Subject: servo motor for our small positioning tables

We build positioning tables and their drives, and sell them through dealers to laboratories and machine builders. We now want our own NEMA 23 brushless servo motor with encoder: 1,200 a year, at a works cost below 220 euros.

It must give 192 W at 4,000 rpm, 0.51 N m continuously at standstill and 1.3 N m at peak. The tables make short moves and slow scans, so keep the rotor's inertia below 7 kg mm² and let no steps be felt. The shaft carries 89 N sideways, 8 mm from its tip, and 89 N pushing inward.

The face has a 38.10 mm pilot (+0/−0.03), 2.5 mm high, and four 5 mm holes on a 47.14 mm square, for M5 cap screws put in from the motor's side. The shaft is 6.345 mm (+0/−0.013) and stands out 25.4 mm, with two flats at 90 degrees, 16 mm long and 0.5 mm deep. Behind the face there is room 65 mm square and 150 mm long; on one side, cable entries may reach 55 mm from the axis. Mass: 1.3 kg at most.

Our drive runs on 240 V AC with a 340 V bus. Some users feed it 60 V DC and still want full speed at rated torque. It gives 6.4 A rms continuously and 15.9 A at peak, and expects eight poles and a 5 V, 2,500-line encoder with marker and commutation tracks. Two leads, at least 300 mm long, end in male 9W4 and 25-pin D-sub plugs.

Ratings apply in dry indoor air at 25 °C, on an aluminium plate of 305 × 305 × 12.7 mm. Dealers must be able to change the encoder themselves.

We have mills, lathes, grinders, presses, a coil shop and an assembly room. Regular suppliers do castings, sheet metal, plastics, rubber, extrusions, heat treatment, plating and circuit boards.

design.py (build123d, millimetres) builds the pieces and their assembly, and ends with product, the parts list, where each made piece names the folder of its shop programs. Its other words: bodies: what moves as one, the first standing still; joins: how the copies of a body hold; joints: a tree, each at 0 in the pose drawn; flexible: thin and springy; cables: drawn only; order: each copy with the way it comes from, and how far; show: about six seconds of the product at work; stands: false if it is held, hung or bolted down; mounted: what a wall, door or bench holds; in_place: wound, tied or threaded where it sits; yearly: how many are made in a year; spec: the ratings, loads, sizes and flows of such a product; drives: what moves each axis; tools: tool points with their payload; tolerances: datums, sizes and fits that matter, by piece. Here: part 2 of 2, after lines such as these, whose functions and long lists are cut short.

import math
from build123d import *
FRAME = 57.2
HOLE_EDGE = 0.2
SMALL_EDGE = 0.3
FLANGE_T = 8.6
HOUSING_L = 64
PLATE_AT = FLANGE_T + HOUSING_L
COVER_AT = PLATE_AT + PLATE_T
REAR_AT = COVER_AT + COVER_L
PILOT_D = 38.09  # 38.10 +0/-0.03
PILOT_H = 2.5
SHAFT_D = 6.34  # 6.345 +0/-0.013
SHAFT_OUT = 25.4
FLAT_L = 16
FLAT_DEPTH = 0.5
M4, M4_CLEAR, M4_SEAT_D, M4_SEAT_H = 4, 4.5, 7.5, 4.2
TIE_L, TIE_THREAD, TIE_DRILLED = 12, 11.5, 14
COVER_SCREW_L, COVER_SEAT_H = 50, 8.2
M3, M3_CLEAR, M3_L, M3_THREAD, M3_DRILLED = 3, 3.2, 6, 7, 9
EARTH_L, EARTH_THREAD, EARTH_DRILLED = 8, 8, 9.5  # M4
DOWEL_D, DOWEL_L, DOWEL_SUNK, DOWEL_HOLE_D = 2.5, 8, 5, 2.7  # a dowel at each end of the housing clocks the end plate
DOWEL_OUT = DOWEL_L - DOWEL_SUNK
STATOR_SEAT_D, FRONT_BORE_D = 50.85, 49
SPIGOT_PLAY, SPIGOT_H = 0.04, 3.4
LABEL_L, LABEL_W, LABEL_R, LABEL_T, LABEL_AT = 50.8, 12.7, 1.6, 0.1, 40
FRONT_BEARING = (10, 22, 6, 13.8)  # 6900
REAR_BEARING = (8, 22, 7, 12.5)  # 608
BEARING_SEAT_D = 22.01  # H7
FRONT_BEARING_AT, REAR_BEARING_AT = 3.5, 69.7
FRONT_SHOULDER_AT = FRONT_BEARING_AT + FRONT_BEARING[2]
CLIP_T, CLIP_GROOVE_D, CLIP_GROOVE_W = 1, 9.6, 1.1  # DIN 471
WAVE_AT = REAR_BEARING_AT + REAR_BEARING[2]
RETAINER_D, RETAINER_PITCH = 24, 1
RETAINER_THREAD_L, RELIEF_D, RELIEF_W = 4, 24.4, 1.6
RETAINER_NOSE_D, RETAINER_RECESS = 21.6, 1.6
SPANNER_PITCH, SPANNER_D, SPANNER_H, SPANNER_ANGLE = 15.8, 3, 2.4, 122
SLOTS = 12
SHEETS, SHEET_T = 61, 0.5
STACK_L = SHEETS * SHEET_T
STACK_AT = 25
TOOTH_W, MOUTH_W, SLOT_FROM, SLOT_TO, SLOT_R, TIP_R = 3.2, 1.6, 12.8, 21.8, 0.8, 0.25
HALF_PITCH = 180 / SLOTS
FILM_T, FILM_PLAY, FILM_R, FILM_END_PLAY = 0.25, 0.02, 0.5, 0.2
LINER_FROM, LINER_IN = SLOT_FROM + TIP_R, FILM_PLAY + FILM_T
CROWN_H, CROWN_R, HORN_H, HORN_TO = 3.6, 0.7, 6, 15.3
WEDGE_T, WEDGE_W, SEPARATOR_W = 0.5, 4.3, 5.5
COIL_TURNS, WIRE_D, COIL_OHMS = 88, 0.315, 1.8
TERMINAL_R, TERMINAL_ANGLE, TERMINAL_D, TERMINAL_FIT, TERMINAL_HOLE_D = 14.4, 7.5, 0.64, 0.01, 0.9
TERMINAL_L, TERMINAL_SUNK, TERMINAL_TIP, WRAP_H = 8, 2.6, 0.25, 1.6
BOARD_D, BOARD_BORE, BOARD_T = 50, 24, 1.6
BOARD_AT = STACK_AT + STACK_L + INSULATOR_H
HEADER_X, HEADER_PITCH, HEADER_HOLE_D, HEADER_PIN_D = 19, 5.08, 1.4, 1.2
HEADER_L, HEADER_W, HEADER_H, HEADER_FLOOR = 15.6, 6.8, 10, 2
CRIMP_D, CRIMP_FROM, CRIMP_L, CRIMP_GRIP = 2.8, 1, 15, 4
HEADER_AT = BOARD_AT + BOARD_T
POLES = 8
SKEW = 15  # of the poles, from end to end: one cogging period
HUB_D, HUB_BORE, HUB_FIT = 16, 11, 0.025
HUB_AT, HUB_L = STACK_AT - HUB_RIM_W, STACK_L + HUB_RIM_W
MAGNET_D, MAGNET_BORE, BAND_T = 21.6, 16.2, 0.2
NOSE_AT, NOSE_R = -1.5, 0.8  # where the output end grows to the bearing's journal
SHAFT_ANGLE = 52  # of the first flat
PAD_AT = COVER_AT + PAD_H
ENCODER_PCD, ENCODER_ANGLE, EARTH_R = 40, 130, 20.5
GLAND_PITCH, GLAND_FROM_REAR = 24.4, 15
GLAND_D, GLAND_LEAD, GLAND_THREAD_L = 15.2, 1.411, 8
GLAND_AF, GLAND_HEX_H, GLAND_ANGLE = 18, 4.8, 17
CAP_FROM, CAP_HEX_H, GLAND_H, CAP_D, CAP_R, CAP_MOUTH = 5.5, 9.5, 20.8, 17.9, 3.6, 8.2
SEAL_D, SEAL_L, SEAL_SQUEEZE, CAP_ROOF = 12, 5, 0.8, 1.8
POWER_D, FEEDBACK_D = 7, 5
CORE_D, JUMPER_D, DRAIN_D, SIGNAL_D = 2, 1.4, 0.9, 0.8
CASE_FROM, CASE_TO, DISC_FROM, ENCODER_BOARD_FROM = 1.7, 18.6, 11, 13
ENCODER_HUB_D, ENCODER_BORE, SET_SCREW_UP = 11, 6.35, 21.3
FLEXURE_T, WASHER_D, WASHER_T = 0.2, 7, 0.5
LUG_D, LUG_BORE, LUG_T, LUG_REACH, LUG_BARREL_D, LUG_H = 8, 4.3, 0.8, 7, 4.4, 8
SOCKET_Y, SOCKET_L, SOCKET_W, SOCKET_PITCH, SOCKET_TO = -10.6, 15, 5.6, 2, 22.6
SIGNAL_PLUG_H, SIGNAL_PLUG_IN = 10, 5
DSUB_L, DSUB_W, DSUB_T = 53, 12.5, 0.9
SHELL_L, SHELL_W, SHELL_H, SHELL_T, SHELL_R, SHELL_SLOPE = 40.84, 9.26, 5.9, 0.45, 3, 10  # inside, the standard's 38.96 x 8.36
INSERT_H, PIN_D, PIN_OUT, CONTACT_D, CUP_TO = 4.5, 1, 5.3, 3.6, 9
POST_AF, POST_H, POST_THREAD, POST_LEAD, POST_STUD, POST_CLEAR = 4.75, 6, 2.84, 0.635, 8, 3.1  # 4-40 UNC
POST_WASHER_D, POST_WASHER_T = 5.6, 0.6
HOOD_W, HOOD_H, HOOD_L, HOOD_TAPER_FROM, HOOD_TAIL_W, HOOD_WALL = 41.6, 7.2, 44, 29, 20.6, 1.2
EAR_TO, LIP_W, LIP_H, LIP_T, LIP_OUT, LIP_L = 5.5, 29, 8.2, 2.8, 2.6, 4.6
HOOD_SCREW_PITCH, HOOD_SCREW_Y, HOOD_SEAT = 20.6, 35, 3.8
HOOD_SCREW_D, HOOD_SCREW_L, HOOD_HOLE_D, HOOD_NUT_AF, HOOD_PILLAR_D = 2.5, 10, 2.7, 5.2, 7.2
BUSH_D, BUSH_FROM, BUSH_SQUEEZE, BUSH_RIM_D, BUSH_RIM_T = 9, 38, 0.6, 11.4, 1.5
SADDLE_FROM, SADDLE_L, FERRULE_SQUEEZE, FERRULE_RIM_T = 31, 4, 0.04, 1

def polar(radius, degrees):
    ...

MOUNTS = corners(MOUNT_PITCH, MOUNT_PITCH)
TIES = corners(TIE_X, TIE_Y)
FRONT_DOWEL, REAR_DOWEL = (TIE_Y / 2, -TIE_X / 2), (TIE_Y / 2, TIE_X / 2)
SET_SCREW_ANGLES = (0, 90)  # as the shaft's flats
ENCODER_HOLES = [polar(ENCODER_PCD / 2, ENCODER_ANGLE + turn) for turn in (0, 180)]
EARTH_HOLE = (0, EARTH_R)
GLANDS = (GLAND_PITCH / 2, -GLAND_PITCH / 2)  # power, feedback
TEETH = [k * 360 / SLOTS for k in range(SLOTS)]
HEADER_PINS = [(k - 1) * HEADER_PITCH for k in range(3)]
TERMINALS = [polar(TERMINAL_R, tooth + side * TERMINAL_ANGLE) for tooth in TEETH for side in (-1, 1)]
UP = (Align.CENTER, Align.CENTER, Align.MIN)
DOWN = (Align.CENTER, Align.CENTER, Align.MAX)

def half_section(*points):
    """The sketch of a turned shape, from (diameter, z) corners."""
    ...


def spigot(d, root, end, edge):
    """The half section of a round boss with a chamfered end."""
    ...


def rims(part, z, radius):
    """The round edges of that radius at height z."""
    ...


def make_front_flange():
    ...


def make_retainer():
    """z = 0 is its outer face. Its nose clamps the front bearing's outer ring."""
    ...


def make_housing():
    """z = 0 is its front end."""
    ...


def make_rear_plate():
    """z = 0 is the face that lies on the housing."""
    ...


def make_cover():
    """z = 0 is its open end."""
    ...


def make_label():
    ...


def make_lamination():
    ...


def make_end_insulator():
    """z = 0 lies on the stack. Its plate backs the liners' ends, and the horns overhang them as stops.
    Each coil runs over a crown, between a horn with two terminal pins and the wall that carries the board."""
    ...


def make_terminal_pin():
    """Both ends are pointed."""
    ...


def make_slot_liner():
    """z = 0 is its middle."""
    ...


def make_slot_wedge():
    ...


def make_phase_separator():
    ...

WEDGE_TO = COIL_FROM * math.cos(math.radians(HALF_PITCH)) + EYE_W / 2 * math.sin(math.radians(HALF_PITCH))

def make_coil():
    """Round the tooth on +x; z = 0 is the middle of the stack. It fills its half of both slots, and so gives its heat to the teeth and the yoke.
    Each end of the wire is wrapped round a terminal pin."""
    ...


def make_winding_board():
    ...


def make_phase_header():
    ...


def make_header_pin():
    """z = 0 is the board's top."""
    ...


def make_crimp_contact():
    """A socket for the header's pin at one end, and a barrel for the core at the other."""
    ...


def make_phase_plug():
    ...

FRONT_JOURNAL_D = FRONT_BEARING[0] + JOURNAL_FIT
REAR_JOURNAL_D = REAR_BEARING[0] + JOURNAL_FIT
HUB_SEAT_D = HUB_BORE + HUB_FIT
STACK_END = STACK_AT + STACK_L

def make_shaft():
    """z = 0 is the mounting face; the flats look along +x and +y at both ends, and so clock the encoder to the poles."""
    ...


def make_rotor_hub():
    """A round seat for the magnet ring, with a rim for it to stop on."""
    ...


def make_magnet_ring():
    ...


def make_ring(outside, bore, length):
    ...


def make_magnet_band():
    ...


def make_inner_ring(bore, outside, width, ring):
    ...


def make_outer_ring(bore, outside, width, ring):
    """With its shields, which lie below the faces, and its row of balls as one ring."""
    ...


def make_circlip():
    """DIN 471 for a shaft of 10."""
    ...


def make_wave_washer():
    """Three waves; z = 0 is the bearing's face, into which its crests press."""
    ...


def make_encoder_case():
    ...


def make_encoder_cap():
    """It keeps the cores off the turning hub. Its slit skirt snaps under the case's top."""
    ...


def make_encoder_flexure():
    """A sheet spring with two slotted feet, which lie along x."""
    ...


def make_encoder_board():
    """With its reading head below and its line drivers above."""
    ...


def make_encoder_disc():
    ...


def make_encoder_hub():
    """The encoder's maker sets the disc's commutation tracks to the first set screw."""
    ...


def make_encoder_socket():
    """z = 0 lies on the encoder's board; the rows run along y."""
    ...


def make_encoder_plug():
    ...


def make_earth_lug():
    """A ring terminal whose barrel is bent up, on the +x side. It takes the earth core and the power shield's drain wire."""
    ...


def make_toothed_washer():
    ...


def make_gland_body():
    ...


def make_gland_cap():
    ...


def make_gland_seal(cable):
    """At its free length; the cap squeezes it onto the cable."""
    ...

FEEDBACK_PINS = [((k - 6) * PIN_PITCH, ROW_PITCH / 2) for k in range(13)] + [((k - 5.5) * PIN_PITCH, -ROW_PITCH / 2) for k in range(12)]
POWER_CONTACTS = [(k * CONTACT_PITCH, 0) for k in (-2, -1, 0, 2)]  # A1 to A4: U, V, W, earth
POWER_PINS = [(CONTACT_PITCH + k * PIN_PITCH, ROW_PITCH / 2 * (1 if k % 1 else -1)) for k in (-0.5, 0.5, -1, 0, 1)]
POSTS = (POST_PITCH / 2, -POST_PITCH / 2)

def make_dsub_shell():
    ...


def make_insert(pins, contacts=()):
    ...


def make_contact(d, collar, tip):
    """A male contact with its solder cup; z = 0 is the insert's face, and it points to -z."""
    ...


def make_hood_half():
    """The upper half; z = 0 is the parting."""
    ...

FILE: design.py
def make_hood_bush(cable):
    """At its free size; the hood's halves squeeze it onto the cable, and its rim bears against a pull."""
    outside, length = BUSH_D + BUSH_SQUEEZE, HOOD_L - BUSH_FROM
    with BuildPart() as bush:
        revolve(half_section((cable, -BUSH_RIM_T), (BUSH_RIM_D, -BUSH_RIM_T), (BUSH_RIM_D, 0), (outside, 0), (outside, length), (cable, length)))
    return bush.part


def make_shield_ferrule(cable):
    """Crimped on the braid, which is folded back over the jacket's end. The hood's saddles pinch it between its two rims."""
    waist, end = BUSH_D + FERRULE_SQUEEZE, SADDLE_L + FERRULE_RIM_T
    with BuildPart() as ferrule:
        revolve(half_section(
            (cable, -FERRULE_RIM_T), (BUSH_RIM_D, -FERRULE_RIM_T), (BUSH_RIM_D, 0), (waist, 0), (waist, SADDLE_L), (BUSH_RIM_D, SADDLE_L),
            (BUSH_RIM_D, end), (cable, end)))
    return ferrule.part


def make_jack_post():
    """With its captive washer, which bears on the shell's flange at z = 0; its stud points to -z."""
    with BuildPart() as post:
        with BuildSketch():
            RegularPolygon(POST_AF / 2, 6, major_radius=False)
        extrude(amount=POST_H)
        revolve(spigot(POST_AF + 0.8, 0, POST_H, 0.45), mode=Mode.INTERSECT)
        Cylinder(POST_WASHER_D / 2, POST_WASHER_T, align=UP)
        Cylinder(POST_THREAD / 2, POST_STUD, align=DOWN)
        with Locations((0, 0, POST_H)):
            CounterSinkHole(POST_THREAD / 2, POST_THREAD / 2 + 0.25, POST_H - 1, 90)
    return post.part


# ---------------------------------------------------------------- screws and nuts


def make_nut(d, across, height):
    with BuildPart() as nut:
        with BuildSketch():
            RegularPolygon(across / 2, 6, major_radius=False)
            Circle(d / 2, mode=Mode.SUBTRACT)
        extrude(amount=height)
    return nut.part


def make_cap_screw(d, length):
    """ISO 4762."""
    head, key = {3: (5.5, 2.5), 4: (7, 3)}[d]
    with BuildPart() as screw:
        revolve(spigot(head, 0, d, d / 10))
        revolve(spigot(d, 0, -length, d / 8))
        with BuildSketch(Plane.XY.offset(d)):
            RegularPolygon(key / 2, 6, major_radius=False)
        extrude(amount=-0.55 * d, mode=Mode.SUBTRACT)
    return screw.part


def make_hood_screw():
    """ISO 7045."""
    head, height, dome, cross = 5, 2.1, 1.1, (2.8, 0.6, 1.2)
    with BuildPart() as screw:
        Cylinder(head / 2, height, align=UP)
        fillet(rims(screw, height, head / 2), dome)
        revolve(spigot(HOOD_SCREW_D, 0, -HOOD_SCREW_L, SMALL_EDGE))
        with Locations((0, 0, height)), PolarLocations(0, 2, angular_range=180):
            Box(*cross, align=DOWN, mode=Mode.SUBTRACT)
    return screw.part


def make_dowel():
    """ISO 2338."""
    with BuildPart() as dowel:
        Cylinder(DOWEL_D / 2, DOWEL_L, align=UP)
        chamfer(dowel.edges().filter_by(GeomType.CIRCLE), HOLE_EDGE)
    return dowel.part


def make_set_screw():
    """ISO 4026 M3x3."""
    with BuildPart() as screw:
        revolve(spigot(M3, 0, -M3, M3 / 8))
        with BuildSketch():
            RegularPolygon(0.75, 6, major_radius=False)
        extrude(amount=-1.2, mode=Mode.SUBTRACT)
    return screw.part


# ---------------------------------------------------------------- places

MOTOR = Location(Plane((0, 0, FRAME / 2), x_dir=(-1, 0, 0), z_dir=(0, 1, 0)))
ROTOR = MOTOR * Rot(0, 0, SHAFT_ANGLE)
ENCODER = MOTOR * Pos(0, 0, PAD_AT)
SOCKET = ENCODER * Pos(0, SOCKET_Y, 0) * Rot(0, 0, -90)
GLAND_PLACES = [Pos(-x, REAR_AT - GLAND_FROM_REAR, FRAME) * Rot(0, 0, GLAND_ANGLE) for x in GLANDS]
FLIP = Rot(180, 0, 0)
REARWARD = Rot(-90, 0, 0)  # turns a piece's z toward a plug's cable
POWER_PLUG = Pos(46.1, -28.5, 25.75) * Rot(0, 0, -51) * Rot(0, 120, 0)
FEEDBACK_PLUG = Pos(67.5, -48.5, LIP_H) * Rot(0, 0, -46) * Rot(0, 180, 0)
PLUGS = (POWER_PLUG, FEEDBACK_PLUG)
# Each hood takes one screw from either side
HOOD_SCREW_PLACES = [plug * Rot(0, turn, 0) * Pos(-HOOD_SCREW_PITCH / 2, HOOD_SCREW_Y, 0) for plug in PLUGS for turn in (0, 180)]

# ---------------------------------------------------------------- leads

# Each lead is 380 from its gland to its plug's face
POWER_BOW = [(-11.5, 116.5, 90.5), (-7.5, 114, 107), (2, 110.5, 122.5), (16, 106.5, 134), (32.5, 103.5, 138), (52.5, 101, 133),
             (79, 99, 119.5), (109.5, 90.5, 97.5), (126.5, 81, 71.5), (131, 68.5, 49.5), (123, 51.5, 30.5), (106, 27, 24.5)]
FEEDBACK_BOW = [(12, 116, 91), (15, 114, 110), (24.5, 111.5, 130.5), (39, 108, 140.5), (58, 103, 145.5), (77, 97, 142), (95, 88.5, 128.5),
                (111.5, 78.5, 106), (125, 64.5, 69.5), (130, 50.5, 40.5), (129, 36.5, 22), (124.5, 20.5, 11), (114.5, 2, 8)]
JACKET_END = FRAME / 2 - GLAND_THREAD_L  # above the shaft's axis, inside the cover
HOOD_JACKET_END = SADDLE_FROM - FERRULE_RIM_T - 3  # the jacket keeps the cores off the ferrule's edge
# Feedback pin, colour: supply, common, two quadrature pairs, marker pair, three commutation tracks, the shield's drain wire
SIGNALS = [(3, "red"), (21, "black"), (14, "green"), (15, "yellow"), (17, "blue"), (18, "orange"), (7, "white"), (6, "grey"),
           (10, "brown"), (5, "violet"), (11, "pink"), (1, "light grey")]
CORES = ("black", "red", "white", "green")  # U, V, W, earth
LAY = [(-1.1, 1.1), (1.1, 1.1), (1.1, -1.1), (-1.1, -1.1)]  # their places in the power lead
DRAIN_LAY = (0, -2.3)
SIGNAL_LAY = [(k - 1.5, row) for row in (-0.5, 0.5) for k in range(4)] + [(k, row) for row in (-1.5, 1.5) for k in (-0.5, 0.5)]  # in cores
# Service loops behind the encoder, from the glands on: point and direction. With the glands tight, they let the cover lie beside the motor
POWER_LOOP = [((6, 8, 121), (-1, -0.7, 0.3)), ((-7, 3, 123.5), (-1, -0.5, 0.1)), ((-15, -9, 124), (0, -1, 0)), ((-3, -20, 124), (1, -0.1, 0)),
              ((12, -16, 122), (1, 0.7, -0.4)), ((19, -5, 112), (0.2, 0.7, -1))]
SIGNAL_LOOP = [((-15, 8, 113), (-0.4, -1, -0.6)), ((-19.5, -4, 105), (0, -1, -0.4)), ((-14, -16, 102.5), (1, -0.9, 0)), ((0, -21, 102.5), (1, 0, 0)),
               ((11, -12, 104.5), (0.2, 1, 0.3)), ((8, -0.5, 111), (-0.8, 0.5, 0.8)), ((1, -3, 117), (-0.5, -1, 0))]


def stop(place, point, way):
    """A point of a lead and its direction there, both given in that place's coordinates."""
    at = (place * Pos(*point)).position
    return ["stator", list(at), list(((place * Pos(Vector(point) + Vector(way))).position - at).normalized())]


def jacket(d, x, bow, plug):
    """A lead from inside the cover, through its gland and in a bow, into its plug's hood."""
    first = [stop(MOTOR, (x, y, REAR_AT - GLAND_FROM_REAR), (0, 1, 0)) for y in (JACKET_END, FRAME / 2 + GLAND_H)]
    last = [stop(plug, (0, y, 0), (0, -1, 0)) for y in (HOOD_L + 1, HOOD_JACKET_END)]
    points = [Vector(p) for p in (first[-1][1], *bow, last[0][1])]
    ways = [(b - a).normalized() * (c - b).length + (c - b).normalized() * (b - a).length for a, b, c in zip(points, points[1:], points[2:])]
    return {"d": d, "finish": "black rubber", "through": first + [stop(Location(), p, way) for p, way in zip(bow, ways)] + last}


def core(d, colour, *stops):
    return {"d": d, "finish": f"{colour} plastic", "through": list(stops)}


def bundle(x, loop, lay):
    """The stops of each core, from the jacket's end in the gland at x and side by side round a service loop."""
    across, cores = Vector(1, 0, 0), [[] for _ in lay]
    for point, way in (((x, JACKET_END, REAR_AT - GLAND_FROM_REAR), (0, -1, 0)), *loop):
        plane = Plane(point, x_dir=across.project_to_plane(Plane((0, 0, 0), z_dir=way)), z_dir=way)
        across = plane.x_dir
        for stops, place in zip(cores, lay):
            stops.append(stop(MOTOR * Location(plane), (*place, 0), (0, 0, 1)))
    return cores


def inner_cores():
    """The cores between the jackets' ends and the phase plug, the earth lug and the encoder's plug."""
    down, top = (0, 0, -1), HEADER_AT + HEADER_FLOOR + CRIMP_FROM + CRIMP_L
    *phases, earth, drain = bundle(GLANDS[0], POWER_LOOP, [*LAY, DRAIN_LAY])
    cores = [core(CORE_D, colour, *stops, *[stop(MOTOR, (HEADER_X, y, z), down) for z in (top + CRIMP_L / 2, top - CRIMP_GRIP)])
             for colour, stops, y in zip(CORES, phases, HEADER_PINS)]
    for d, colour, stops, y in ((CORE_D, CORES[3], earth, DRAIN_D / 2), (DRAIN_D, SIGNALS[-1][1], drain, -CORE_D / 2)):  # the longest: they are pulled last
        cores.append(core(d, colour, *stops, stop(ENCODER, (HEADER_X - 5, EARTH_R / 2 + y, CASE_TO + 7), (-0.5, 1, -0.4)),
                          *[stop(ENCODER, (LUG_REACH, EARTH_R + y, h), down) for h in (LUG_H + 1, LUG_H - CRIMP_GRIP)]))
    signals = bundle(GLANDS[1], SIGNAL_LOOP, [(u * SIGNAL_D, v * SIGNAL_D) for u, v in SIGNAL_LAY])
    top = SOCKET_TO - SIGNAL_PLUG_IN + SIGNAL_PLUG_H
    for k, (stops, (_, colour)) in enumerate(zip(sorted(signals, key=lambda stops: -stops[-1][1][0]), SIGNALS)):
        pole = ((k % 2 - 0.5) * SOCKET_PITCH, (k // 2 - 2.5) * SOCKET_PITCH)
        cores.append(core(SIGNAL_D, colour, *stops, *[stop(SOCKET, (*pole, h), down) for h in (top + 1, top - 1)]))
    return cores


def hood_cores():
    """The cores between the jackets' ends and the solder cups of the D-subs."""
    def fan(d, colour, plug, start, cup):
        return core(d, colour, stop(plug, (start[0], HOOD_JACKET_END, start[1]), (0, -1, 0)), stop(plug, (cup[0], CUP_TO - 2, cup[1]), (0, -1, 0)))

    power = [fan(CORE_D, colour, POWER_PLUG, (-z, -x), cup) for colour, (x, z), cup in zip(CORES, LAY, POWER_CONTACTS)]
    # A jumper from the earth contact's cup to the back of the shell's flange earths shell and hood
    x, z = POWER_CONTACTS[-1][0], SHELL_W / 2 + SHELL_T
    power.append(core(JUMPER_D, CORES[-1], stop(POWER_PLUG, (x, CUP_TO - 2, 1), (0, 1, 0)), stop(POWER_PLUG, (x - 7, CUP_TO + 7, z - 1), (-1, 0, 0.3)),
                      stop(POWER_PLUG, (x - 14, CUP_TO, z), (0, -1, 0)), stop(POWER_PLUG, (x - 14, DSUB_T, z), (0, -1, 0))))
    cups = sorted((FEEDBACK_PINS[number - 1], colour) for number, colour in SIGNALS)
    return power + [fan(SIGNAL_D, colour, FEEDBACK_PLUG, ((k - 5.5) * 0.32, (k % 3 - 1) * SIGNAL_D), cup) for k, (cup, colour) in enumerate(cups)]


def copies(name, count, first=1):
    return [f"{name}-{k}" for k in range(first, first + count)]


def put(names, way, travel):
    return {"put": [names] if isinstance(names, str) else names, "from": list(way), "travel": travel}


def along(place, way):
    return stop(place, (0, 0, 0), way)[2]


FRONT, REAR, ABOVE, BELOW = (0, -1, 0), (0, 1, 0), (0, 0, 1), (0, 0, -1)


def plug_steps(k, plug, name, contacts):
    """A D-sub is wired, and then shut in its hood."""
    rear, front, over, under = (along(plug, way) for way in ((0, 1, 0), (0, -1, 0), (0, 0, 1), (0, 0, -1)))
    return [{"group": f"{name} plug", "steps": [
        {"put": [f"Plug shell-{k}"]}, put(f"{name} plug insert-1", rear, 10), put(contacts, rear, 15), put(f"Plug hood half-{2 * k - 1}", under, 12),
        put([f"{name} shield ferrule-1", f"{name} hood bush-1"], over, 12), put(f"Plug hood half-{2 * k}", over, 12),
        put(f"Hood nut-{2 * k - 1}", under, 8), put(f"Hood screw-{2 * k - 1}", over, 18), put(f"Hood nut-{2 * k}", over, 8), put(f"Hood screw-{2 * k}", under, 18),
        put(copies("Jack post", 2, 2 * k - 1), front, 12), put(copies("Jack post nut", 2, 2 * k - 1), rear, 6)]}, put(f"@{name} plug", ABOVE, 60)]


if __name__ == "__main__":
    lamination, insulator, liner, wedge, separator = make_lamination(), make_end_insulator(), make_slot_liner(), make_slot_wedge(), make_phase_separator()
    coil, terminal, gland_body, gland_cap = make_coil(), make_terminal_pin(), make_gland_body(), make_gland_cap()
    tie_screw, cover_screw, small_screw, set_screw = make_cap_screw(M4, TIE_L), make_cap_screw(M4, COVER_SCREW_L), make_cap_screw(M3, M3_L), make_set_screw()
    washer, shell, hood, post = make_ring(WASHER_D, M3_CLEAR, WASHER_T), make_dsub_shell(), make_hood_half(), make_jack_post()
    pin, contact = make_contact(PIN_D, PIN_D + 0.8, 0.25), make_contact(CONTACT_D, CONTACT_D + 1.2, 0.8)
    hood_screw, hood_nut, post_nut = make_hood_screw(), make_nut(HOOD_SCREW_D, 5, 2), make_nut(POST_THREAD, POST_AF, 1.6)
    header_pin, crimp, dowel = make_header_pin(), make_crimp_contact(), make_dowel()
    middle = STACK_AT + STACK_L / 2
    slots = [MOTOR * Rot(0, 0, tooth + HALF_PITCH) for tooth in TEETH]
    assembly = Compound(children=[
        MOTOR * Pos(0, 0, FLANGE_T) * make_housing(),  # Housing-1
        MOTOR * make_front_flange(),  # Front flange-1
        MOTOR * Pos(0, 0, -PILOT_H) * Rot(0, 0, SPANNER_ANGLE) * make_retainer(),  # Bearing retainer-1
        MOTOR * Pos(0, 0, PLATE_AT) * make_rear_plate(),  # Rear plate-1
        MOTOR * Pos(0, 0, COVER_AT) * make_cover(),  # Cover-1
        MOTOR * Pos(FRAME / 2, 0, LABEL_AT) * Rot(0, 90, 0) * make_label(),  # Label-1
        MOTOR * Pos(*FRONT_DOWEL, FLANGE_T - DOWEL_OUT) * dowel,  # Dowel-1
        MOTOR * Pos(*REAR_DOWEL, PLATE_AT - DOWEL_SUNK) * dowel,  # Dowel-2
        *[MOTOR * Pos(x, y, M4_SEAT_H) * FLIP * tie_screw for x, y in TIES],  # Flange screw, thread lock
        *[MOTOR * Pos(x, y, COVER_AT - M4_SEAT_H) * tie_screw for x, y in TIES],  # Plate screw, thread lock
        *[MOTOR * Pos(x, y, REAR_AT - COVER_SEAT_H) * cover_screw for x, y in MOUNTS],  # Cover screw
        *[MOTOR * Pos(0, 0, STACK_AT + k * SHEET_T) * lamination for k in range(SHEETS)],  # Stator lamination
        MOTOR * Pos(0, 0, STACK_AT) * FLIP * insulator,  # End insulator-1
        MOTOR * Pos(0, 0, STACK_END) * insulator,  # End insulator-2
        *[MOTOR * Pos(x, y, STACK_END + HORN_H - TERMINAL_SUNK) * terminal for x, y in TERMINALS],  # Coil terminal pin
        *[slot * Pos(0, 0, middle) * liner for slot in slots],  # Slot liner
        *[slot * Pos(WEDGE_TO - WEDGE_T, 0, middle) * Rot(0, 90, 0) * wedge for slot in slots],  # Slot wedge
        *[slot * Pos(SLOT_TO - LINER_IN - SEPARATOR_W / 2, FILM_T / 2, middle) * Rot(90, 0, 90) * separator for slot in slots],  # Phase separator
        *[MOTOR * Pos(0, 0, middle) * Rot(0, 0, tooth) * coil for tooth in TEETH],  # Stator coil
        MOTOR * Pos(0, 0, BOARD_AT) * make_winding_board(),  # Winding board-1
        MOTOR * Pos(HEADER_X, 0, HEADER_AT) * make_phase_header(),  # Phase header-1
        MOTOR * Pos(HEADER_X, 0, HEADER_AT + HEADER_FLOOR) * make_phase_plug(),  # Phase plug-1
        *[MOTOR * Pos(HEADER_X, y, HEADER_AT) * header_pin for y in HEADER_PINS],  # Phase header pin
        *[MOTOR * Pos(HEADER_X, y, HEADER_AT + HEADER_FLOOR + CRIMP_FROM) * crimp for y in HEADER_PINS],  # Phase crimp terminal
        ROTOR * make_shaft(),  # Shaft-1
        ROTOR * Pos(0, 0, HUB_AT) * make_rotor_hub(),  # Rotor hub-1
        ROTOR * Pos(0, 0, STACK_AT) * make_magnet_ring(),  # Magnet ring-1
        ROTOR * Pos(0, 0, STACK_AT) * make_magnet_band(),  # Magnet band-1
        ROTOR * Pos(0, 0, FRONT_BEARING_AT) * make_inner_ring(*FRONT_BEARING),  # Front bearing inner ring-1
        MOTOR * Pos(0, 0, FRONT_BEARING_AT) * make_outer_ring(*FRONT_BEARING),  # Front bearing outer ring-1
        ROTOR * Pos(0, 0, REAR_BEARING_AT) * make_inner_ring(*REAR_BEARING),  # Rear bearing inner ring-1
        MOTOR * Pos(0, 0, REAR_BEARING_AT) * make_outer_ring(*REAR_BEARING),  # Rear bearing outer ring-1
        ROTOR * Pos(0, 0, FRONT_BEARING_AT - CLIP_T) * make_circlip(),  # Circlip-1
        MOTOR * Pos(0, 0, WAVE_AT) * make_wave_washer(),  # Wave washer-1
        ENCODER * make_encoder_case(),  # Encoder case-1
        ENCODER * Rot(0, 0, ENCODER_ANGLE) * make_encoder_flexure(),  # Encoder flexure-1
        ENCODER * make_encoder_board(),  # Encoder board-1
        SOCKET * Pos(0, 0, ENCODER_BOARD_FROM + BOARD_T) * make_encoder_socket(),  # Encoder socket-1
        ROTOR * Pos(0, 0, PAD_AT) * make_encoder_hub(),  # Encoder hub-1
        ROTOR * Pos(0, 0, PAD_AT + DISC_FROM) * make_encoder_disc(),  # Encoder disc-1
        *[ROTOR * Rot(0, 0, a) * Pos(SHAFT_D / 2 - FLAT_DEPTH + M3, 0, PAD_AT + SET_SCREW_UP) * Rot(0, 90, 0) * set_screw for a in SET_SCREW_ANGLES],  # Hub set screw, thread lock
        ENCODER * make_encoder_cap(),  # Encoder cap-1
        *[ENCODER * Pos(x, y, FLEXURE_T) * washer for x, y in ENCODER_HOLES],  # Encoder washer
        *[ENCODER * Pos(x, y, FLEXURE_T + WASHER_T) * small_screw for x, y in ENCODER_HOLES],  # Encoder screw, thread lock
        SOCKET * Pos(0, 0, SOCKET_TO - SIGNAL_PLUG_IN) * make_encoder_plug(),  # Encoder plug-1
        ENCODER * Pos(*EARTH_HOLE) * make_toothed_washer(),  # Toothed washer-1
        ENCODER * Pos(*EARTH_HOLE, WASHER_T) * make_earth_lug(),  # Earth lug-1
        ENCODER * Pos(*EARTH_HOLE, WASHER_T + LUG_T) * make_cap_screw(M4, EARTH_L),  # Earth screw-1
        *[place * gland_body for place in GLAND_PLACES],  # Gland body
        *[place * gland_cap for place in GLAND_PLACES],  # Gland cap
        GLAND_PLACES[0] * Pos(0, 0, GLAND_H - CAP_ROOF - SEAL_L) * make_gland_seal(POWER_D),  # Power gland seal-1
        GLAND_PLACES[1] * Pos(0, 0, GLAND_H - CAP_ROOF - SEAL_L) * make_gland_seal(FEEDBACK_D),  # Feedback gland seal-1
        *[plug * shell for plug in PLUGS],  # Plug shell
        POWER_PLUG * make_insert(POWER_PINS, POWER_CONTACTS),  # Power plug insert-1
        FEEDBACK_PLUG * make_insert(FEEDBACK_PINS),  # Feedback plug insert-1
        *[POWER_PLUG * Pos(x, 0, z) * REARWARD * contact for x, z in POWER_CONTACTS],  # Power contact
        *[POWER_PLUG * Pos(x, 0, z) * REARWARD * pin for x, z in POWER_PINS],  # Spare pin
        *[FEEDBACK_PLUG * Pos(x, 0, z) * REARWARD * pin for x, z in FEEDBACK_PINS],  # Feedback pin
        *[plug * Rot(0, turn, 0) * hood for plug in PLUGS for turn in (180, 0)],  # Plug hood half
        POWER_PLUG * Pos(0, BUSH_FROM, 0) * REARWARD * make_hood_bush(POWER_D),  # Power hood bush-1
        FEEDBACK_PLUG * Pos(0, BUSH_FROM, 0) * REARWARD * make_hood_bush(FEEDBACK_D),  # Feedback hood bush-1
        POWER_PLUG * Pos(0, SADDLE_FROM, 0) * REARWARD * make_shield_ferrule(POWER_D),  # Power shield ferrule-1
        FEEDBACK_PLUG * Pos(0, SADDLE_FROM, 0) * REARWARD * make_shield_ferrule(FEEDBACK_D),  # Feedback shield ferrule-1
        *[place * Pos(0, 0, HOOD_SEAT) * hood_screw for place in HOOD_SCREW_PLACES],  # Hood screw
        *[place * Pos(0, 0, -HOOD_SEAT) * FLIP * Rot(0, 0, 30) * hood_nut for place in HOOD_SCREW_PLACES],  # Hood nut
        *[plug * Pos(x, 0, 0) * Rot(90, 0, 0) * post for plug in PLUGS for x in POSTS],  # Jack post
        *[plug * Pos(x, EAR_TO, 0) * REARWARD * Rot(0, 0, 30) * post_nut for plug in PLUGS for x in POSTS],  # Jack post nut
    ])

ENCODER_NAME = "hollow shaft optical encoder, 2500 lines with marker and 8-pole commutation, line drivers, 5 V 1 W"
ENCODER_PARTS = [f"Encoder {part}-1" for part in ("case", "flexure", "board", "socket", "hub", "disc")]
GLAND_NAME = "cable gland PG9, polyamide, for cables of 4 to 8"
HEADER_NAME = "keyed board header with locking ramp, 3 poles at 5.08, 600 V 16 A"

HOOD_NAME = "D-sub hood kit, shell size B, plated zinc"
COIL_PINS = copies("Coil terminal pin", len(TERMINALS))
LAMINATIONS, COILS = copies("Stator lamination", SHEETS), copies("Stator coil", SLOTS)
LINERS, WEDGES, SEPARATORS = (copies(name, SLOTS) for name in ("Slot liner", "Slot wedge", "Phase separator"))
PHASE_PINS, PHASE_TERMINALS = copies("Phase header pin", 3), copies("Phase crimp terminal", 3)
POWER_PLUG_CONTACTS = copies("Power contact", len(POWER_CONTACTS)) + copies("Spare pin", len(POWER_PINS))
FEEDBACK_PLUG_CONTACTS = copies("Feedback pin", len(FEEDBACK_PINS))


def thread(d, pitch, start, end, male=False):
    return {"male": male, "d": d, "pitch": pitch, "from": list(start), "to": list(end)}


product = {
    "name": "NEMA 23 brushless servo motor with encoder",
    "yearly": 1200,
    "pieces": {
        "Housing": {"folder": "housing", "material": "aluminium 6063-T6", "finish": "black anodised"},
        "Front flange": {"folder": "front_flange", "material": "aluminium 6061-T6", "finish": "aluminium",
                         "threads": [thread(RETAINER_D, RETAINER_PITCH, (0, 0, -PILOT_H), (0, 0, RETAINER_THREAD_L - PILOT_H))]},
        "Bearing retainer": {"folder": "bearing_retainer", "material": "stainless steel 303", "finish": "stainless steel",
                             "threads": [thread(RETAINER_D, RETAINER_PITCH, (0, 0, 0), (0, 0, PILOT_H + FRONT_BEARING_AT - RETAINER_RECESS), True)]},
        "Rear plate": {"folder": "rear_plate", "material": "aluminium 6061-T6", "finish": "aluminium"},
        "Cover": {"folder": "cover", "material": "aluminium 6061-T6", "finish": "aluminium"},
        "Label": {"folder": "label", "material": "PET", "finish": "#d0cdce plastic"},
        "Stator lamination": {"folder": "stator_lamination", "material": "electrical steel M400-50A", "finish": "steel"},
        "End insulator": {"folder": "end_insulator", "material": "PPS-GF40", "finish": "#b59a6b plastic"},
        "Slot liner": {"folder": "slot_liner", "material": "PET", "finish": "white plastic"},
        "Slot wedge": {"folder": "slot_wedge", "material": "PET", "finish": "white plastic"},
        "Phase separator": {"folder": "phase_separator", "material": "PET", "finish": "white plastic"},
        "Winding board": {"folder": "winding_board", "material": "FR4", "finish": "green plastic"},
        "Shaft": {"folder": "shaft", "material": "stainless steel 420", "finish": "stainless steel"},  # bar as sold, tempered to a yield of 600
        "Rotor hub": {"folder": "rotor_hub", "material": "alloy steel 42CrMo4", "finish": "steel"},  # bar as sold, 30 HRC
        "Stator coil": {"bought": f"enamelled copper wire {WIRE_D}, class 180: a winding of {COIL_TURNS} turns, {COIL_OHMS} ohms", "material": "copper",
                        "finish": "copper", "grams": 5.6},
        "Coil terminal pin": {"bought": f"barbed terminal pin {TERMINAL_D} x {TERMINAL_L}, tinned, 3 A", "material": "phosphor bronze", "finish": "tin", "grams": 0.02},
        "Magnet band": {"bought": "aramid yarn with epoxy", "material": "aramid", "finish": "#c9a227 plastic", "grams": 0.6},
        "Magnet ring": {"bought": f"NdFeB ring magnet N42SH, radially oriented, {MAGNET_D} x {MAGNET_BORE} x {STACK_L}, nickel plated; "
                                  f"magnetised after fitting, {POLES} poles skewed {SKEW} degrees", "material": "NdFeB", "finish": "nickel", "grams": 37},
        "Phase header": {"bought": HEADER_NAME, "material": "PA6-GF30 V0", "finish": "white plastic", "grams": 0.7},
        "Phase header pin": {"bought": HEADER_NAME, "material": "brass", "finish": "tin", "grams": 0.11},
        "Phase crimp terminal": {"bought": "crimp socket terminal for 1 mm2, 16 A", "material": "brass", "finish": "tin", "grams": 0.5},
        "Phase plug": {"bought": "keyed plug housing with latch, 3 poles at 5.08, 600 V 16 A", "material": "PA6 V0", "finish": "white plastic", "grams": 1.2},
        # C3 leaves 8 to 23 microns of radial play, of which the journals' fit takes about 6
        "Front bearing inner ring": {"bought": "BEARING 6900-2Z C3", "material": "bearing steel 100Cr6", "finish": "steel", "grams": 3},
        "Front bearing outer ring": {"bought": "BEARING 6900-2Z C3", "material": "bearing steel 100Cr6", "finish": "steel", "grams": 7},
        "Rear bearing inner ring": {"bought": "BEARING 608-2Z C3", "material": "bearing steel 100Cr6", "finish": "steel", "grams": 3.4},
        "Rear bearing outer ring": {"bought": "BEARING 608-2Z C3", "material": "bearing steel 100Cr6", "finish": "steel", "grams": 8.6},
        "Circlip": {"bought": "circlip DIN 471 10 x 1", "material": "spring steel", "finish": "blackened steel", "grams": 0.4, "flexible": True},
        "Wave washer": {"bought": "wave spring washer for a 22 bearing bore, 40 N at 1.6, free height 2.5", "material": "spring steel",
                        "finish": "blackened steel", "grams": 0.2, "flexible": True},
        "Encoder case": {"bought": ENCODER_NAME, "material": "aluminium", "finish": "black anodised", "grams": 25},
        "Encoder flexure": {"bought": ENCODER_NAME, "material": "stainless spring steel 301", "finish": "stainless steel", "grams": 1},
        "Encoder board": {"bought": ENCODER_NAME, "material": "FR4", "finish": "green plastic", "grams": 2},
        "Encoder socket": {"bought": ENCODER_NAME, "material": "PBT-GF30 V0", "finish": "black plastic", "grams": 1},
        "Encoder hub": {"bought": ENCODER_NAME, "material": "brass", "finish": "brass", "grams": 12, "threads": [
            thread(M3, 0.5, (*polar(ENCODER_BORE / 2, a), SET_SCREW_UP), (*polar(ENCODER_HUB_D / 2, a), SET_SCREW_UP)) for a in SET_SCREW_ANGLES]},
        "Encoder disc": {"bought": ENCODER_NAME, "material": "glass", "finish": "clear", "grams": 1},
        "Encoder cap": {"bought": "snap-on hub cap, sold with the encoder", "material": "PA6 V0", "finish": "black plastic", "grams": 0.5},
        "Encoder plug": {"bought": "keyed crimp plug with latch, 2 x 6 poles at 2.0, 2 A", "material": "PA6 V0", "finish": "black plastic", "grams": 0.8},
        "Dowel": {"bought": f"ISO2338 {DOWEL_D}x{DOWEL_L}"},
        "Hub set screw, thread lock": {"bought": "ISO4026 M3x3"},
        "Encoder washer": {"bought": "ISO7089 M3"},
        "Encoder screw, thread lock": {"bought": f"ISO4762 M3x{M3_L}"},
        "Earth screw": {"bought": f"ISO4762 M4x{EARTH_L}", "finish": "zinc steel"},
        "Earth lug": {"bought": "crimp ring terminal M4, 1.5 mm2, angled", "material": "copper", "finish": "tin", "grams": 1.2},
        "Toothed washer": {"bought": "toothed lock washer DIN 6797 A 4.3", "material": "spring steel", "finish": "zinc steel", "grams": 0.12},
        "Flange screw, thread lock": {"bought": f"ISO4762 M4x{TIE_L}", "finish": "zinc steel"},
        "Plate screw, thread lock": {"bought": f"ISO4762 M4x{TIE_L}", "finish": "zinc steel"},
        "Cover screw": {"bought": f"ISO4762 M4x{COVER_SCREW_L}", "finish": "zinc steel"},
        "Gland body": {"bought": GLAND_NAME, "material": "PA6", "finish": "black plastic", "grams": 3.9, "threads": [
            thread(GLAND_D, GLAND_LEAD, (0, 0, 0), (0, 0, -GLAND_THREAD_L), True),
            thread(GLAND_D, GLAND_LEAD, (0, 0, GLAND_HEX_H), (0, 0, CAP_FROM + CAP_HEX_H), True)]},
        "Gland cap": {"bought": GLAND_NAME, "material": "PA6", "finish": "black plastic", "grams": 2.2, "threads": [
            thread(GLAND_D, GLAND_LEAD, (0, 0, CAP_FROM), (0, 0, CAP_FROM + CAP_HEX_H))]},
        "Power gland seal": {"bought": GLAND_NAME, "material": "rubber NBR", "finish": "black rubber", "grams": 0.5},
        "Feedback gland seal": {"bought": GLAND_NAME, "material": "rubber NBR", "finish": "black rubber", "grams": 0.6},
        "Plug shell": {"bought": "D-sub plug shell, size B, male", "material": "steel", "finish": "nickel", "grams": 4.2},
        "Power plug insert": {"bought": "D-sub plug insert 9W4", "material": "PBT-GF30 V0", "finish": "black plastic", "grams": 1.6},
        "Feedback plug insert": {"bought": "D-sub plug insert, 25 poles", "material": "PBT-GF30 V0", "finish": "#c4a483 plastic", "grams": 1.7},
        "Power contact": {"bought": "D-sub power contact size 8, male, solder cup, 20 A", "material": "brass", "finish": "gold", "grams": 1.4},
        "Spare pin": {"bought": "D-sub contact size 20, male, solder cup, 5 A", "material": "brass", "finish": "gold", "grams": 0.2},
        "Feedback pin": {"bought": "D-sub contact size 20, male, solder cup, 5 A", "material": "brass", "finish": "gold", "grams": 0.2},
        "Plug hood half": {"bought": HOOD_NAME, "material": "zinc", "finish": "nickel", "grams": 25},
        "Power hood bush": {"bought": "D-sub hood cable bush 7", "material": "rubber NBR", "finish": "black rubber", "grams": 0.35},
        "Feedback hood bush": {"bought": "D-sub hood cable bush 5", "material": "rubber NBR", "finish": "black rubber", "grams": 0.5},
        "Power shield ferrule": {"bought": "D-sub hood crimp ferrule for a shielded cable of 7", "material": "brass", "finish": "tin", "grams": 1.9},
        "Feedback shield ferrule": {"bought": "D-sub hood crimp ferrule for a shielded cable of 5", "material": "brass", "finish": "tin", "grams": 2.9},
        "Hood screw": {"bought": f"ISO7045 M{HOOD_SCREW_D}x{HOOD_SCREW_L}", "finish": "zinc steel"},
        "Hood nut": {"bought": f"ISO4032 M{HOOD_SCREW_D}", "finish": "zinc steel"},
        "Jack post": {"bought": "D-sub jack post 4-40 UNC with captive washer", "material": "steel", "finish": "zinc steel", "grams": 1, "threads": [
            thread(POST_THREAD, POST_LEAD, (0, 0, 0), (0, 0, -POST_STUD), True), thread(POST_THREAD, POST_LEAD, (0, 0, POST_H), (0, 0, 1))]},
        "Jack post nut": {"bought": "small pattern nut 4-40 UNC", "material": "steel", "finish": "zinc steel", "grams": 0.2, "threads": [
            thread(POST_THREAD, POST_LEAD, (0, 0, 0), (0, 0, 1.6))]},
    },
    "bodies": {
        "stator": ["Housing-1"],
        "rotor": ["Shaft-1", "Rotor hub-1", "Magnet ring-1", "Magnet band-1", "Front bearing inner ring-1", "Rear bearing inner ring-1", "Circlip-1",
                  "Encoder hub-1", "Encoder disc-1", *copies("Hub set screw, thread lock", 2)],
    },
    "joins": [
        # The sheets are bonded by their varnish. The stack's epoxy is cured at 100 C, so that the warm housing doesn't pull away from it
        *[[a, b, "glue"] for a, b in zip(LAMINATIONS, LAMINATIONS[1:])],
        *[[sheet, "Housing-1", "glue"] for sheet in LAMINATIONS],
        # The impregnating resin bonds the winding and its insulation
        ["End insulator-1", LAMINATIONS[0], "glue"], ["End insulator-2", LAMINATIONS[-1], "glue"], ["Winding board-1", "End insulator-2", "glue"],
        *[[coil, film, "glue"] for films in (LINERS, SEPARATORS, WEDGES) for coil, film in zip(COILS, films)],
        *[[coil, insulator, "glue"] for coil in COILS for insulator in copies("End insulator", 2)],
        *[[pin, "End insulator-2", "press"] for pin in COIL_PINS],  # barbs hold them; the shanks are only just tight in the brittle horns
        *[[COILS[k // 2], pin, "solder"] for k, pin in enumerate(COIL_PINS)],
        *[[pin, "Winding board-1", "solder"] for pin in COIL_PINS + PHASE_PINS],
        # The crimp terminals are sprung on their pins, and held in the plug by lances
        *[[terminal, piece, "press"] for terminal, pin in zip(PHASE_TERMINALS, PHASE_PINS) for piece in (pin, "Phase plug-1")],
        ["Phase plug-1", "Phase header-1", "snap"], ["Encoder plug-1", "Encoder socket-1", "snap"], ["Encoder cap-1", "Encoder case-1", "snap"],
        ["Rotor hub-1", "Shaft-1", "press"], ["Front bearing inner ring-1", "Shaft-1", "press"], ["Rear bearing inner ring-1", "Shaft-1", "press"],
        ["Circlip-1", "Shaft-1", "snap"],
        ["Bearing retainer-1", "Front flange-1", "glue"],  # it is screwed in, with thread lock that a spanner can break
        # The hub grows with heat and the brittle ring doesn't, so their bond is elastic: addition-cure silicone adhesive in lengthwise stripes
        # over half of the seat, cured at 120 C in a sleeve that centres the ring on the journals
        ["Magnet ring-1", "Rotor hub-1", "glue"], ["Magnet ring-1", "Magnet band-1", "glue"],
        ["Label-1", "Housing-1", "glue"], ["Dowel-1", "Housing-1", "press"], ["Dowel-2", "Housing-1", "press"],
        # As sold, a D-sub's insert is crimped between two shell halves, and its contacts are held by barbs or clips
        ["Power plug insert-1", "Plug shell-1", "press"], ["Feedback plug insert-1", "Plug shell-2", "press"],
        *[[contact, "Power plug insert-1", "press"] for contact in POWER_PLUG_CONTACTS],
        *[[contact, "Feedback plug insert-1", "press"] for contact in FEEDBACK_PLUG_CONTACTS],
    ],
    "joints": [{"name": "shaft", "type": "hinge", "on": "stator", "moves": "rotor", "at": [0, 0, FRAME / 2], "axis": list(FRONT)}],
    # All twelve coils drive the magnet ring; one is named. The rated torque falls to 0.46 at full speed
    "drives": [{"joint": "shaft", "by": [COILS[0], "Magnet ring-1"], "rated": 0.51, "peak": 1.3, "speed": 4000 * 6, "brake": False}],
    "tools": [{"on": "Shaft-1", "at": [0, FLAT_L / 2 - SHAFT_OUT, FRAME / 2], "payload_kg": 9}],  # no payload, but the shaft's rated side load of 89 N
    # Motor rail: the outside drive's bridge, 340 V DC bus, 6.4 A rms lasting and 15.9 A rms at peak. It comes by the 9W4 plug (A1 to A3),
    #   three cores of 1 mm2, the phase plug and the winding board to four parallel coils a phase, which meet in a star.
    #   Line to line, at the plug, the winding has 0.93 ohms, 1.35 mH and 8.8 V a 1,000 rpm; hot, the stall torque takes 5.4 A and the peak 15.7 A.
    #   The rating holds in air of 25 C on an aluminium plate of 305 x 305 x 12.7: 6.4 A then make 76 W, which leave through 1.27 K/W.
    #   The copper stands at 121 C, its hottest turn at 141 C (class F: 155) and the case at 76 C.
    #   The motor has no thermistor: the drive's I2t limit guards the winding, and is set lower on a smaller mount.
    # Earth: contact A4, the fourth core and the ring lug on the bare rear plate; a jumper joins A4 to the plug's shell.
    # Encoder rail: the drive's 5 V, 0.2 A, on pins 3 and 21 of the 25-pin plug. Quadrature (14, 15, 17, 18), marker (6, 7)
    #   and commutation (5, 10, 11) go back to the drive's feedback input by the same lead.
    # Shields: a ferrule joins each braid all round to its metal hood, and so to the plug's shell. In the motor the power shield's drain wire
    #   ends in the earth lug; the feedback shield's runs from pin 1 to the case pole of the encoder's plug.
    # There is no brake; fuse, current limit and emergency stop belong to the drive.
    "cables": [jacket(POWER_D, GLANDS[0], POWER_BOW, POWER_PLUG), jacket(FEEDBACK_D, GLANDS[1], FEEDBACK_BOW, FEEDBACK_PLUG), *inner_cores(), *hood_cores()],
    # The stator is flash-tested and impregnated, and the rotor balanced, before they go in
    "order": [
        {"put": ["Housing-1"]}, put("Dowel-1", FRONT, 10), put("Dowel-2", REAR, 10),
        {"group": "wound stator", "steps": [
            {"put": [LAMINATIONS[0]]}, *[put(sheet, REAR, 5) for sheet in LAMINATIONS[1:]],
            put("End insulator-1", FRONT, 10), put(LINERS, REAR, 45), put("End insulator-2", REAR, 10), put(COIL_PINS, REAR, 10),
            *[{"put": [coil], "in_place": "wound"} for coil in COILS], put(SEPARATORS, REAR, 45), put(WEDGES, REAR, 45),
            {"group": "board", "steps": [{"put": ["Winding board-1"]}, put(["Phase header-1", *PHASE_PINS], REAR, 10)]}, put("@board", REAR, 10)]},
        put("@wound stator", REAR, 65),
        {"group": "rotor and flange", "steps": [
            {"put": ["Shaft-1"]}, put("Rotor hub-1", REAR, 85),
            # The ring is bonded and banded unmagnetised. The magnetising head then takes the shaft by its flats, so that the poles are clocked to them
            put("Magnet ring-1", REAR, 85), {"put": ["Magnet band-1"], "in_place": "wound"},
            put(["Rear bearing inner ring-1", "Rear bearing outer ring-1"], REAR, 40),
            put("Front flange-1", FRONT, 45), put(["Front bearing inner ring-1", "Front bearing outer ring-1"], FRONT, 40),
            put("Circlip-1", FRONT, 35), put("Bearing retainer-1", FRONT, 35)]},
        put("@rotor and flange", FRONT, 100),
        put(copies("Flange screw, thread lock", 4), FRONT, 20),
        put("Wave washer-1", REAR, 30),
        put("Rear plate-1", REAR, 40),
        put(copies("Plate screw, thread lock", 4), REAR, 20),
        put(ENCODER_PARTS, REAR, 30),
        # The leads are threaded through the glands, which are tightened with each jacket's end in view. The cover then lies beside the motor
        {"group": "cover", "steps": [
            {"put": ["Cover-1"]}, put(copies("Gland body", 2), ABOVE, 12), put(["Power gland seal-1", "Feedback gland seal-1"], ABOVE, 12),
            put(copies("Gland cap", 2), ABOVE, 18)]},
        put("Toothed washer-1", REAR, 25), put("Earth lug-1", REAR, 25), put("Earth screw-1", REAR, 30),
        {"group": "phase plug", "steps": [{"put": ["Phase plug-1"]}, put(PHASE_TERMINALS, REAR, 20)]},
        put("@phase plug", REAR, 35), put("Encoder plug-1", REAR, 12),
        # Phasing, first step: the set screws seat on the shaft's flats, which brings the commutation tracks within 3 degrees of the poles
        *[put(f"Hub set screw, thread lock-{k + 1}", along(ROTOR, (*polar(1, a), 0)), 8) for k, a in enumerate(SET_SCREW_ANGLES)],
        # Second step, through both leads: 3 A from U to V hold the rotor on a pole, and the encoder is turned in its slots (5.4 degrees each way)
        # until its first track switches. Only then are its screws tightened; a back-driven run checks the edges against the back EMF
        put(copies("Encoder washer", 2), REAR, 25), put(copies("Encoder screw, thread lock", 2), REAR, 30),
        put("Encoder cap-1", REAR, 12),
        # The service loops fold into the room behind the capped encoder
        put("@cover", REAR, 45),
        put(copies("Cover screw", 4), REAR, 62),
        put("Label-1", (-1, 0, 0), 10),
        *plug_steps(2, FEEDBACK_PLUG, "Feedback", FEEDBACK_PLUG_CONTACTS),
        *plug_steps(1, POWER_PLUG, "Power", POWER_PLUG_CONTACTS),
    ],
    "show": [{"move": {"shaft": 90}, "seconds": 0.7}, {"move": {"shaft": 180}, "seconds": 0.7}, {"move": {"shaft": 1080}, "seconds": 2.4, "steady": True},
             {"move": {"shaft": 0}, "seconds": 2.2}],
    "spec": {
        "grams": 1100, "volts": 240, "watts": 192, "rpm": 4000,  # the volts are the drive's supply, and the watts the shaft's output
        "mates": [["Front flange-1", "NEMA 23"]],
        "loads": [{"on": "Shaft-1", "newtons": 89, "way": list(BELOW), "at": [0, FLAT_L / 2 - SHAFT_OUT, FRAME / 2]},
                  {"on": "Shaft-1", "newtons": 89, "way": list(REAR), "at": [0, -SHAFT_OUT, FRAME / 2]},
                  {"joint": "shaft", "newton_metres": 1.3}],
    },
    "tolerances": {
        "Housing": {"general": "ISO 2768-mK", "datums": [[0, FRAME / 2 - 1.5, 0], [0, FRONT_BORE_D / 2, SPIGOT_H]], "features": [
            {"at": [0, FRONT_BORE_D / 2, SPIGOT_H], "size": "JS7"},
            {"at": [0, STATOR_SEAT_D / 2, HOUSING_L / 2], "size": "JS7", "position": 0.03},
            {"at": [0, FRAME / 2 - 1.5, HOUSING_L], "place": 0.05}]},
        "Rotor hub": {"general": "ISO 2768-fH", "features": [
            {"at": [HUB_BORE / 2, 0, HUB_L / 2], "size": "H6", "ra": 0.8}, {"at": [HUB_D / 2, 0, HUB_L / 2], "size": "h7"}]},
        "Front flange": {"general": "ISO 2768-mK", "datums": [[PILOT_D / 2 + 4, 0, 0], [PILOT_D / 2, 0, -PILOT_H / 2]], "features": [
            {"at": [PILOT_D / 2, 0, -PILOT_H / 2], "size": [-0.02, 0.01]},
            {"at": [(FRONT_BORE_D - SPIGOT_PLAY) / 2, 0, FLANGE_T + SPIGOT_H / 2], "size": "js7"},
            {"at": [BEARING_SEAT_D / 2, 0, FRONT_SHOULDER_AT - 2], "size": "JS7", "position": 0.01, "ra": 0.8}]},
        "Rear plate": {"general": "ISO 2768-mK", "datums": [[FRAME / 2 - 1.5, 0, 0], [(STATOR_SEAT_D - SPIGOT_PLAY) / 2, 0, -SPIGOT_H / 2]], "features": [
            {"at": [0, (STATOR_SEAT_D - SPIGOT_PLAY) / 2, -SPIGOT_H / 2], "size": "js7"},
            {"at": [BEARING_SEAT_D / 2, 0, 0], "size": "JS7", "position": 0.02, "ra": 0.8}]},
        "Shaft": {"general": "ISO 2768-fH", "features": [
            {"at": [-SHAFT_D / 2, 0, NOSE_AT - 4], "size": [-0.008, 0.005], "ra": 0.4},
            {"at": [FRONT_JOURNAL_D / 2, 0, FRONT_SHOULDER_AT - 2], "size": "js5", "ra": 0.4},
            {"at": [HUB_SEAT_D / 2, 0, STACK_AT + STACK_L / 2], "size": "js5", "ra": 0.4},
            {"at": [REAR_JOURNAL_D / 2, 0, WAVE_AT - 2], "size": "js5", "ra": 0.4}]},
    },
    "stands": False,
    "mounted": ["Front flange-1"],
}
